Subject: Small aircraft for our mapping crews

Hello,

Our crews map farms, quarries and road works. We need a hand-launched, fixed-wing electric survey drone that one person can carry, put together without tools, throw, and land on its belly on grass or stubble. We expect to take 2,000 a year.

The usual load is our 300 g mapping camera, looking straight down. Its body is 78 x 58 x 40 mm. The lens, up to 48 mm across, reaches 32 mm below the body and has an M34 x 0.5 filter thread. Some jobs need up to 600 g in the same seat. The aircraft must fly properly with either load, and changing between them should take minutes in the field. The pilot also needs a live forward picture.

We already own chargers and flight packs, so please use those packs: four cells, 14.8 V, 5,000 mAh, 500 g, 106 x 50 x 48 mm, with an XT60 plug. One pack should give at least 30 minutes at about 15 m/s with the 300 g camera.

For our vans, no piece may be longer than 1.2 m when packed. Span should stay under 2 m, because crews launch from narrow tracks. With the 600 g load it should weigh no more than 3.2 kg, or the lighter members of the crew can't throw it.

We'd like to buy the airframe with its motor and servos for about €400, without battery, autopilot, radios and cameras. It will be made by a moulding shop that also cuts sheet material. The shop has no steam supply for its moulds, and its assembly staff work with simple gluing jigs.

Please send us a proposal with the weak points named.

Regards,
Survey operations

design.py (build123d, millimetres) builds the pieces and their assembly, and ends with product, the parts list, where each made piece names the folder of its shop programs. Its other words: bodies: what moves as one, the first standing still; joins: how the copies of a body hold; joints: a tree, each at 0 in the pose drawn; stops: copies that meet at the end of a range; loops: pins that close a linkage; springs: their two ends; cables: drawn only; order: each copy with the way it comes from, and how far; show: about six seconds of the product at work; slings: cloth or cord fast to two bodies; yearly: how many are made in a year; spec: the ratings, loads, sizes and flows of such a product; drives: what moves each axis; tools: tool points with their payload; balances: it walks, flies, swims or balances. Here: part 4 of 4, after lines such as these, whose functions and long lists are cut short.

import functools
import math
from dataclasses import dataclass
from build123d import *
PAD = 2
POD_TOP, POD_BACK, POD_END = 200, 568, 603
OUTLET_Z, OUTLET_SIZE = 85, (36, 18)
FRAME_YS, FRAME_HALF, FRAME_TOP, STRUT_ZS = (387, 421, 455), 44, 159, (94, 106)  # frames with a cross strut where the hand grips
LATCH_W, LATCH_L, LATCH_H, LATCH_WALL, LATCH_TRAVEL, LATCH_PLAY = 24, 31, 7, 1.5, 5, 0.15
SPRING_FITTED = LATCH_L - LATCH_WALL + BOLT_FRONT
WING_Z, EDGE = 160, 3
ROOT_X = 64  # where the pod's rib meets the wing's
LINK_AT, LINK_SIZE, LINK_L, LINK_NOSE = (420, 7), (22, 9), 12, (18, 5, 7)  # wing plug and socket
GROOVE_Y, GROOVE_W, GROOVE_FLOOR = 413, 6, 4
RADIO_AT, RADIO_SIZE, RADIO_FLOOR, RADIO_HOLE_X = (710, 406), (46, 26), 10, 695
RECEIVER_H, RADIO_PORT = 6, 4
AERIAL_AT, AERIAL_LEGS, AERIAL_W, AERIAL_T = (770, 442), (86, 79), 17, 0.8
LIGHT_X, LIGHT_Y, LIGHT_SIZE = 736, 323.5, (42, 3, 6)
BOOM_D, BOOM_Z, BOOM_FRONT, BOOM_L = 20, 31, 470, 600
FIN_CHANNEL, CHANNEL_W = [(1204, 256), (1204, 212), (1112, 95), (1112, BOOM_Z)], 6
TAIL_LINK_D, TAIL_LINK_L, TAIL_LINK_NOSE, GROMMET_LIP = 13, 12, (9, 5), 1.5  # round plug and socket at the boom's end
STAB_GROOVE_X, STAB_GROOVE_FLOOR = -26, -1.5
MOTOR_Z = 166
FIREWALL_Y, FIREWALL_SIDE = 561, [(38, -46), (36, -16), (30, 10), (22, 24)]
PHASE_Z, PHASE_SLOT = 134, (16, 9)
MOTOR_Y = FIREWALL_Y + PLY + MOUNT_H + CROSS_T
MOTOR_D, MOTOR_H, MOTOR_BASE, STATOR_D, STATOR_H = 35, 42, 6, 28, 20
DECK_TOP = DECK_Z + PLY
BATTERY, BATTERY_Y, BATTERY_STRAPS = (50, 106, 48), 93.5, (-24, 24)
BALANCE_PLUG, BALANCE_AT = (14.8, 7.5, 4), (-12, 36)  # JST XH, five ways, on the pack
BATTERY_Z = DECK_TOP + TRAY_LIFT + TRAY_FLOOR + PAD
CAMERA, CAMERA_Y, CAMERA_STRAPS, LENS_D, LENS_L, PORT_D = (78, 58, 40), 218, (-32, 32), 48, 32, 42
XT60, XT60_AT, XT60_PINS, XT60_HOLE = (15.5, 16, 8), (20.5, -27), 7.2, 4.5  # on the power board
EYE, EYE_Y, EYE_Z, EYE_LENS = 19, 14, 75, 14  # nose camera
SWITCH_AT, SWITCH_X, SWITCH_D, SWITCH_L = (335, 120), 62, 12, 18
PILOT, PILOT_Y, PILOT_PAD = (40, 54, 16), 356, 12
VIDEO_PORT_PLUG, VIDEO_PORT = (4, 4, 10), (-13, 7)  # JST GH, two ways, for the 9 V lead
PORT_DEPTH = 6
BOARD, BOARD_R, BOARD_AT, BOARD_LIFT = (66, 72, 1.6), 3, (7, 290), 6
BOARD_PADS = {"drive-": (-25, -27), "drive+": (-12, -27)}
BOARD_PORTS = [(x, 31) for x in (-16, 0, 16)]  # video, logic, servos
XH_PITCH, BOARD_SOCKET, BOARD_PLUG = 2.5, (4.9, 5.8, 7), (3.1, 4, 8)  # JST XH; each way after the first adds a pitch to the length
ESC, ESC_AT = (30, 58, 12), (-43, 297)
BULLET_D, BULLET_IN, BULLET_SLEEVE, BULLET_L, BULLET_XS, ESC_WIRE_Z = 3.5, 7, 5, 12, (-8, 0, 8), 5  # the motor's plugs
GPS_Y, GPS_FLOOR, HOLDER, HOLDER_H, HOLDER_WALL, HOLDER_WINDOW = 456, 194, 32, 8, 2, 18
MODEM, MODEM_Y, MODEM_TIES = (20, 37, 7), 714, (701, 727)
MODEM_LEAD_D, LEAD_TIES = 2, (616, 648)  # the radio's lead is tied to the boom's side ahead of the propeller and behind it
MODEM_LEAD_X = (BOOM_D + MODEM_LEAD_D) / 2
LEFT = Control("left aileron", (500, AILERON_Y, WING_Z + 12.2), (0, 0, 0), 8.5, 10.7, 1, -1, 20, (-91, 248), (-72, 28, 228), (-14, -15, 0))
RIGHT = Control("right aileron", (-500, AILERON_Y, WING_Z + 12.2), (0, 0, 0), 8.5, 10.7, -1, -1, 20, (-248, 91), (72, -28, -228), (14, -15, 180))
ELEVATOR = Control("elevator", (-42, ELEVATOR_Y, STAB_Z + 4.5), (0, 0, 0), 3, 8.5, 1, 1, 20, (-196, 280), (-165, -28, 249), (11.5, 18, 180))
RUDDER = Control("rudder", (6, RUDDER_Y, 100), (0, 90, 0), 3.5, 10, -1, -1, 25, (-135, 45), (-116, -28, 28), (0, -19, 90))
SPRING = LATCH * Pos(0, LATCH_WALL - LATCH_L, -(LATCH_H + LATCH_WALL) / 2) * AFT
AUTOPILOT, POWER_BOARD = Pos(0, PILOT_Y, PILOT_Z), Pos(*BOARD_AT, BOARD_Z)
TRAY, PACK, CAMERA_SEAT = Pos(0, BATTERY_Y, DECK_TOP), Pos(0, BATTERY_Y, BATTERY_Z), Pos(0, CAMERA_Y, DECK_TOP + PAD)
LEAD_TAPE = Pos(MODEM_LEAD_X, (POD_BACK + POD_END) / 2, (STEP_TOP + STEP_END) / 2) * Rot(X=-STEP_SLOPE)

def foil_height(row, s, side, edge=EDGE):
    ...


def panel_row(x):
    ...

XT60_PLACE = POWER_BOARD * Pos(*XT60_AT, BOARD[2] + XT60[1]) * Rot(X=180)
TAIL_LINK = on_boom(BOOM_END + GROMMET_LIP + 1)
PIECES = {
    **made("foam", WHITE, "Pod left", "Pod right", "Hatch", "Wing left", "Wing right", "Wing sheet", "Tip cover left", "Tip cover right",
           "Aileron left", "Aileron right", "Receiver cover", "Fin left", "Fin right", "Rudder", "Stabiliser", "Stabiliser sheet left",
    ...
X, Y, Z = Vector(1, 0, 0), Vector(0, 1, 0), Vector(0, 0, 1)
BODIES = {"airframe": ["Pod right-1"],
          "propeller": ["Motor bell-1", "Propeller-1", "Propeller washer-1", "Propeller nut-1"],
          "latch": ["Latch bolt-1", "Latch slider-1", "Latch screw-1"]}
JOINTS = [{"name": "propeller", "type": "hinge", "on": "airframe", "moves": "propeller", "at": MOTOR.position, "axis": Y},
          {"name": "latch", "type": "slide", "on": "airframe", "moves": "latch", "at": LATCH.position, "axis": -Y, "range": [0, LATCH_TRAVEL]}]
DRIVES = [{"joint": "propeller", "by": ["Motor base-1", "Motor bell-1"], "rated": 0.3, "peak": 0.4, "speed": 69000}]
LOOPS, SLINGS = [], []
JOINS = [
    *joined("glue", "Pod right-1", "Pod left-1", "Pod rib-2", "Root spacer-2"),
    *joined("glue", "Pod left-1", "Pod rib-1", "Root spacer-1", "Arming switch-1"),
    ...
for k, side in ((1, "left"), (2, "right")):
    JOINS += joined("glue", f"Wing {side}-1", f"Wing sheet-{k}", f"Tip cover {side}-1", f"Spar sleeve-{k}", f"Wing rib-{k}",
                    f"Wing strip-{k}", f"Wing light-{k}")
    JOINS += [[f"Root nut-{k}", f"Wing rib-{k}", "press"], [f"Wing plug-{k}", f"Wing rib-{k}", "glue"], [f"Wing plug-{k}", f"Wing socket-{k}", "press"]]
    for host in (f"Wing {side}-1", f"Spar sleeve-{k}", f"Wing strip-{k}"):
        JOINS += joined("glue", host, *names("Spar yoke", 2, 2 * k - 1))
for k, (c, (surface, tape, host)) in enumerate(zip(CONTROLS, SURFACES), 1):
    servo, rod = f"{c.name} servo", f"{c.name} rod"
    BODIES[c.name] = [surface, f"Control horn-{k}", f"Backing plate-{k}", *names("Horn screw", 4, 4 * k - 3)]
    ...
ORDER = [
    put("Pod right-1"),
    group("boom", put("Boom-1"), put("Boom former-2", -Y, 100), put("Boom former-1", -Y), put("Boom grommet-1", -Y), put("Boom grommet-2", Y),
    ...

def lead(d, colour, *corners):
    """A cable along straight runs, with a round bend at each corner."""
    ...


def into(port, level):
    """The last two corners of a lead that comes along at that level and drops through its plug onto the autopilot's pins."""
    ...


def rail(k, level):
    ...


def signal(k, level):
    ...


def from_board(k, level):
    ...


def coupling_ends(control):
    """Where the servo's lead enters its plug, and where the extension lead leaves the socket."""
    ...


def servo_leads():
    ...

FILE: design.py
def wing_leads(side):
    """From the wing's plug through the notches in its ribs to servo socket, radio plug and light, and from the wing's socket to the autopilot."""
    plug, socket, y, z, low = side * (ROOT_X + LINK_L), side * (ROOT_X - LINK_L), LINK_AT[0], WING_Z + LINK_AT[1], LEFT.outlet.Z
    servo, radio_x, light_x = coupling_ends(LEFT if side > 0 else RIGHT)[1], side * RADIO_HOLE_X, side * LIGHT_X

    def start(pin, lane):
        return (plug, y + pin, z), (plug + side * 5, y + pin, z), (plug + side * 21, GROOVE_Y + lane, low)

    slack = [(side * x, GROOVE_Y + bow, low) for x, bow in ((600, 0), (632, 50), (664, 0))]  # lets the radio lift out to be unplugged
    return [
        lead(1.8, "orange", *start(6, 1.9), (servo.X - side * 32, GROOVE_Y + 1.9, low), servo - X * side * 12, servo),
        lead(1.8, "grey", *start(0, 0), *slack, (radio_x, GROOVE_Y, WING_Z - 2), (radio_x, GROOVE_Y, WING_Z + RADIO_FLOOR + RADIO_PORT)),
        lead(1.4, "red", *start(-6, -1.9), (side * 600, GROOVE_Y - 1.9, low), (side * 662.3, GROOVE_Y - 1.9, WING_Z - 1),
             (light_x, 350, WING_Z - 1), (light_x, LIGHT_Y, WING_Z - 1)),
        lead(1.8, "orange", (socket, y + 6, z), (side * 36, y + 6, z), *rail(3 + 3 * side, 104)),
        lead(2, "grey", (socket, y - 6, z), (side * 36, y - 6, z), *signal(4 + side, 104))]


def power_leads():
    esc_z, esc_front, esc_back = DECK_TOP + PAD + ESC_WIRE_Z, ESC_AT[1] - ESC[1] / 2, ESC_AT[1] + ESC[1] / 2
    tab_y, top, arch = BATTERY_Y + BATTERY[1] / 2 - 6, BATTERY_Z + BATTERY[2], esc_z + 27
    balance = (PACK * Pos(BALANCE_AT[0], BALANCE_AT[1] + BALANCE_PLUG[1] / 2, BATTERY[2] + BALANCE_PLUG[2] / 2)).position
    leads = [lead(1.6, "white", (balance.X, tab_y + 3, top), balance + Y * 5, balance)]
    for pole, colour, side in (("+", "red", -1), ("-", "black", 1)):
        pin = (XT60_PLACE * Pos(side * XT60_PINS / 2, 0, 6 - XT60[1])).position
        pad = (POWER_BOARD * Pos(*BOARD_PADS["drive" + pole], BOARD[2])).position
        tab, x = 17 + 3 * side, ESC_AT[0] - 6 * side
        leads += [
            lead(4, colour, (tab, tab_y, top), (tab, tab_y, top + 16), (pin.X, pin.Y, top + 16), pin),
            lead(4, colour, pad, (pad.X, pad.Y, arch), (x, esc_front - 13.5, arch), (x, esc_front - 13.5, esc_z), (x, esc_front, esc_z))]
    for k, (colour, x) in enumerate(zip(("red", "yellow", "black"), BULLET_XS), -1):
        x, rise, base = ESC_AT[0] + x, FIREWALL_Y - 16, MOTOR_Y + MOTOR_BASE / 2
        leads.append(lead(3, colour, (x, esc_back + BULLET_L, esc_z), (x, esc_back + BULLET_L + 8, esc_z), (3.6 * k - 30, FRAME_YS[0] - 6, esc_z),
                          (3.6 * k - 8, rise, esc_z), (3.6 * k, rise, PHASE_Z), (3.6 * k, base, PHASE_Z), (3.6 * k, base, MOTOR_Z - MOTOR_D / 2 + 1)))
    x = ESC_AT[0] + ESC[0] / 2 - 3
    return [*leads, lead(1.8, "white", (x, esc_back, esc_z), (x, esc_back + 22, esc_z), (x, esc_back + 22, 84), *rail(1, 84))]


def tail_leads():
    """From the servos' sockets down the fin to the tail's plug, and from the boom's socket over both pins to the autopilot."""
    (top, knee, foot, _), z, over = FIN_CHANNEL, BOOM_Z, BOOM_Z + 3.5
    elevator, rudder, joint = coupling_ends(ELEVATOR)[1], coupling_ends(RUDDER)[1], TAIL_LINK.position.Y
    return [
        lead(1.8, "orange", elevator, (STAB_GROOVE_X, elevator.Y, elevator.Z), (0, top[0], elevator.Z + 1), (1.5, *knee), (1.5, *foot), (1.5, foot[0], z),
             (1.5, joint + TAIL_LINK_L, z)),
        lead(1.8, "orange", rudder, (rudder.X, foot[0], rudder.Z), (-1.5, foot[0], z), (-1.5, joint + TAIL_LINK_L, z)),
        *[lead(1.8, "orange", (x, joint - TAIL_LINK_L, over), (x, BOOM_FRONT - 20, over), (x, 405, 86), *rail(port, 86)) for x, port in ((-1.5, 2), (1.5, 3))]]


def on_right_wing(x, y):
    row = panel_row(x)
    return -x, y, WING_Z + foil_height(row, (y - row[1]) / (row[2] - row[1]), 1) + 1.1


def signal_leads():
    modem, beside = BOOM_Z + (BOOM_D + MODEM[2]) / 2, MODEM_LEAD_X
    deck = [(LEAD_TAPE * Pos(0, along, MODEM_LEAD_D / 2)).position for along in (21, -11)]
    coax_x = RADIO_AT[0] + RADIO_SIZE[0] / 2 - 1.3
    second = (POWER_BOARD * Pos(*BOARD_PORTS[2]) * Pos(3, 0, BOARD[2] + BOARD_SOCKET[2] - PORT_DEPTH + BOARD_PLUG[2])).position
    return [
        lead(2, "yellow", *from_board(0, 92), *into(VIDEO_PORT, 92)),
        lead(2, "grey", *from_board(1, 92), *signal(6, 92)),
        lead(2, "red", *from_board(2, 84), (22, PILOT_Y + 12, 84), *rail(5, 84)),
        lead(2, "red", second, (second.X, second.Y, 89), (22, PILOT_Y + 10, 89), *rail(4, 89)),
        lead(2, "black", (0, GPS_Y, GPS_FLOOR), (0, GPS_Y, 172), *signal(4, 108)),
        lead(MODEM_LEAD_D, "black", (6, MODEM_Y - MODEM[1] / 2, modem), (6, 686, modem), (beside, 674, BOOM_Z + 8), (beside, 655, BOOM_Z),
             (beside, deck[0].Y, BOOM_Z), *deck, (beside, POD_BACK - 2, OUTLET_Z), (26, FRAME_YS[0] - 3, OUTLET_Z), (26, 372, 98), *signal(7, 98)),
        lead(2, "yellow", (-5, EYE_Y + EYE, EYE_Z), (-9, 36, EYE_Z), (-30, 36, EYE_Z), (-45, 110, 85), (-52, 252, 95), *signal(0, 95)),
        lead(2, "black", (0, CAMERA_Y + CAMERA[1] / 2, 80), *signal(1, 80)),
        lead(2, "red", (SWITCH_X - SWITCH_L, *SWITCH_AT), (30, *SWITCH_AT), *signal(2, 105)),
        lead(2, "black", on_right_wing(coax_x, 409), on_right_wing(758, 414), on_right_wing(AERIAL_AT[0] + 6, AERIAL_AT[1]))]


product = {
    "name": "Fixed-wing survey drone",
    "yearly": 2000,
    "pieces": PIECES,
    "bodies": BODIES,
    "joins": JOINS,
    "joints": JOINTS,
    "loops": LOOPS,
    "slings": SLINGS,
    "drives": DRIVES,
    "stops": [{"joint": "latch", "at": 0, "between": ["Latch bolt-1", "Latch housing-1"]},
              {"joint": "latch", "at": LATCH_TRAVEL, "between": ["Latch slider-1", "Latch housing-1"]}],
    "springs": [{"copy": "Latch spring-1", "from": ["airframe", SPRING.position], "to": ["latch", (SPRING * Pos(Z=SPRING_FITTED)).position]}],
    # Rails:
    #   14.8 V, 40 A peak: pack, 12 AWG pair, XT60 (60 A) on the power board, shunt, 12 AWG pair, speed controller (60 A)
    #   14.8 V: a fuse for each of the board's three converters (servos 3 A, logic 2 A, video 1.5 A), so that a short in one spares the others
    #   5 V, 5 A: the board's servo converter, two red leads with a 3 A plug each, the autopilot's servo rail; four stalled servos take 3.2 A
    #   5 V, 3 A: the board's logic converter, grey lead with current and voltage signals, the autopilot and its ports
    #   9 V, 1 A: the board's video converter, yellow lead with a two-way plug at each end, the autopilot's two video ports
    # Loads:
    #   motor: three 14 AWG phases, plugged into the speed controller, which also brakes it; throttle by the white lead from the servo rail
    #   aileron servos (0.8 A at stall): servo rail, wing connectors, orange leads inside the wings, a plug beside each servo
    #   elevator and rudder servos: servo rail, orange leads through the boom, tail connector, orange leads up the fin, a plug beside each servo
    #   receiver (left), video transmitter (right) and both lights: autopilot ports, grey leads, wing connectors, grey and red leads
    #   satellite module, telemetry radio, nose camera, mapping camera's trigger, arming button: one port and one lead each
    # Stop: the arming button and the transmitter's throttle cut block the motor; the XT60 plug cuts everything.
    # A flight pack has no cut-off of its own, which would take the controls with it. The board reports its voltage and current, and at
    # 3.3 V a cell the autopilot stops the motor and glides. The charger watches each cell through the balance lead.
    "cables": [*power_leads(), *wing_leads(1), *wing_leads(-1), *tail_leads(), *servo_leads(), *signal_leads()],
    "order": ORDER,
    "tools": [{"on": "Camera plate-1", "at": [0, CAMERA_Y, DECK_TOP], "payload_kg": 0.6}],
    "balances": True,
    "show": [
        {"move": {"propeller": 720}, "seconds": 0.8},
        {"move": {"propeller": 1800, "elevator": 20}, "seconds": 1, "steady": True},
        {"move": {"propeller": 3100, "elevator": 5, "left aileron": 20, "right aileron": -20, "rudder": 25}, "seconds": 1.2, "steady": True},
        {"move": {"propeller": 4600, "left aileron": -20, "right aileron": 20, "rudder": -25}, "seconds": 1.4, "steady": True},
        {"move": {"propeller": 5680, "elevator": -20, "left aileron": 0, "right aileron": 0, "rudder": 0}, "seconds": 1, "steady": True},
        {"move": {"propeller": 6480, "elevator": 0}, "seconds": 0.8, "steady": True}],
    "spec": {"grams": 2200, "size": [1810, 1296, 280], "volts": 14.8},
}
